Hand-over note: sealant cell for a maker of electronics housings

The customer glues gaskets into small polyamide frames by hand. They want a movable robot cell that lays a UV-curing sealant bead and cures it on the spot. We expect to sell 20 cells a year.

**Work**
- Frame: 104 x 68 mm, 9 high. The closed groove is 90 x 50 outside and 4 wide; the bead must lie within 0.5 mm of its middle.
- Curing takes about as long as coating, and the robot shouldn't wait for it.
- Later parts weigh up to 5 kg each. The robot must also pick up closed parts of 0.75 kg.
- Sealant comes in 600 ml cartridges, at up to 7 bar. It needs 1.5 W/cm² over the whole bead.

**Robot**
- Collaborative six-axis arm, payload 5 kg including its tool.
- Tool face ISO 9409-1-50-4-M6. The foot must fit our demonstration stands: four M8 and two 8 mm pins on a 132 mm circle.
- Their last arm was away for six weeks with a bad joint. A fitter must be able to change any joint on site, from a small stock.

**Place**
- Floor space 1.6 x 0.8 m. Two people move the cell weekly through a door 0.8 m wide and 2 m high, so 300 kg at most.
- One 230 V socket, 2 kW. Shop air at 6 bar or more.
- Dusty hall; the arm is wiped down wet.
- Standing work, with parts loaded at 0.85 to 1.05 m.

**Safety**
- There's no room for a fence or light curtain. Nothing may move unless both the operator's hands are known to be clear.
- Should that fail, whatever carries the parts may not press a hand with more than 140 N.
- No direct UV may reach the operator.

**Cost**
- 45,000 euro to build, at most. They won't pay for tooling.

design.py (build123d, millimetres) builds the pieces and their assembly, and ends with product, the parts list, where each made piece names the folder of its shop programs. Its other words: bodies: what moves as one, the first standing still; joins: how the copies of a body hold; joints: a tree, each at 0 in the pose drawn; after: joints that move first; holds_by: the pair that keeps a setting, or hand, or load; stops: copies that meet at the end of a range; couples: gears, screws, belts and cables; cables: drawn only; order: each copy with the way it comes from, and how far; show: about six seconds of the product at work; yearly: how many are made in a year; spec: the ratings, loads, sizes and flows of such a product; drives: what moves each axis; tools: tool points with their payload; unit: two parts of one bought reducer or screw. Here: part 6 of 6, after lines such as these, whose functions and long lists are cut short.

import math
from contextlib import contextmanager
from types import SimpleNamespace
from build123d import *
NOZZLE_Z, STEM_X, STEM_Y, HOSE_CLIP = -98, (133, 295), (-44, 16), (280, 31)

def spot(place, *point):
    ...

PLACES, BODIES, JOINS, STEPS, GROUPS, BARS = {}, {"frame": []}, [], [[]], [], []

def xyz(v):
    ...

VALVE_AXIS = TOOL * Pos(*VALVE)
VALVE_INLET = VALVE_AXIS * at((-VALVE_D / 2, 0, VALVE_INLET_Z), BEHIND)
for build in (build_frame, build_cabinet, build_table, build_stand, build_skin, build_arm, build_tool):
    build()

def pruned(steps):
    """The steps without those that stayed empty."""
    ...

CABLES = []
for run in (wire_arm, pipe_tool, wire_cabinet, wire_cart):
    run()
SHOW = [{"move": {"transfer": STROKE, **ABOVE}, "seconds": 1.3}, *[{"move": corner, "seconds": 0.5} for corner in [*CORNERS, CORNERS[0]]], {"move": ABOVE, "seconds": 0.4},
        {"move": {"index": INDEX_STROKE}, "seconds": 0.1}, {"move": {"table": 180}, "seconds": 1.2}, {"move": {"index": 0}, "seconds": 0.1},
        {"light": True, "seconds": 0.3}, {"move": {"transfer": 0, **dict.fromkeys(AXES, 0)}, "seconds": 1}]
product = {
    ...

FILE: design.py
    # 230 V, 10 A: inlet, door isolator, 30 mA breaker, then a 6 A breaker each for the arm controller, the UV controller (900 W) and the two supplies.
    #   Earth: from the inlet to the terminals, and from there to the supplies, both controllers, mounting plate, case, door and frame; each panel and shelf through a toothed washer and a serrated slot nut.
    # 48 V, 20 A at peak, from the arm controller, which trips above that: the bus through the base's socket and the six cable tubes, with RS-485, from driver board to driver board,
    #   Each board drives its motor (18 A peak in the large joints, 5 A in the small), holds its brake pin back, and reads its two encoder rings, each on a lead of its own.
    #   A TVS array beside each of its two bus plugs clamps the RS-485 pair to ground.
    #   The tool socket gives 24 V, 1.5 A to the tool's two solenoid valves (dispensing, ejector), and takes the vacuum switch.
    #   The teach pendant has its 24 V, its stop channels and its data on one cable from the arm controller.
    # 48 V, 5 A, from the second supply, through the two contactors: the table driver, whose cable carries the motor's phases and encoder,
    #   and shares the slide's conduit with those of home sensor, trip sensor and index bolt.
    #   Each contactor's coil also passes one contact of the slide switch, so that the table has power only with the slide in.
    # 24 V, 10 A, from the first supply, through the terminals: logic controller, the three safety relays, the table driver's logic, network switch, touch panel, filter fan and door lamp.
    #   The logic controller reads the two-hand relay, hood relay, home sensor, trip sensor, the index bolt's switch, reed switches and pressure switch,
    #   and drives the index bolt (0.4 A), valve island, dispenser, tower, pilot lamp and the UV controller's start input. It lets the arm dispense only with the bolt home and the coupling seated.
    # The start buttons go to the two-hand relay, and are held from the slide's start until it is back. Its six contacts, two for each, lie in the coils of the table's contactors,
    #   in the supply of the slide's two valves, and in the arm controller's safeguard input: with either hand off its button, slide, table and arm stop, whatever the logic controller asks.
    #   On that input the arm controller brakes the arm and opens the 48 V bus with both its contactors, so that the brake pins fall in; no joint's board has a part in this.
    # The stop button's two channels go to the safety relay, in series with the arm controller's stop output, which brings the pendant's; the blue button resets it.
    #   It opens the arm controller's stop input and the feeds of the two-hand relay and the hood relay, and cuts the valve island's supply and the dump valve, which vents all air.
    #   After a reset the dump valve fills slowly, and the island charges both ends of the cylinder before the slide moves.
    # The two hood switches lie in series on both channels of the hood relay, whose contacts are the UV controller's interlock. Their targets are in the divider itself:
    #   the lamp can burn only while it stands under the lintel at both ends, and only for its timer's span.
    "cables": CABLES,
    "order": pruned(STEPS[0]),
    "show": SHOW,
    "spec": {"grams": 250000, "volts": 230, "watts": 2000, "mates": [["Tool flange-1", "PCD 50"], ["Arm base-1", "PCD 132"]],
             # The flow is the valve's, from inlet to nozzle; cartridge and hose lead to it, and its stem shuts it
             "flows": [{"of": "sealant", "bar": 7, "in": xyz(spot(VALVE_INLET, 0, 0, 12)), "out": xyz(spot(VALVE_AXIS, 0, 0, NOZZLE_Z + 3)), "bore": 2}]},
}
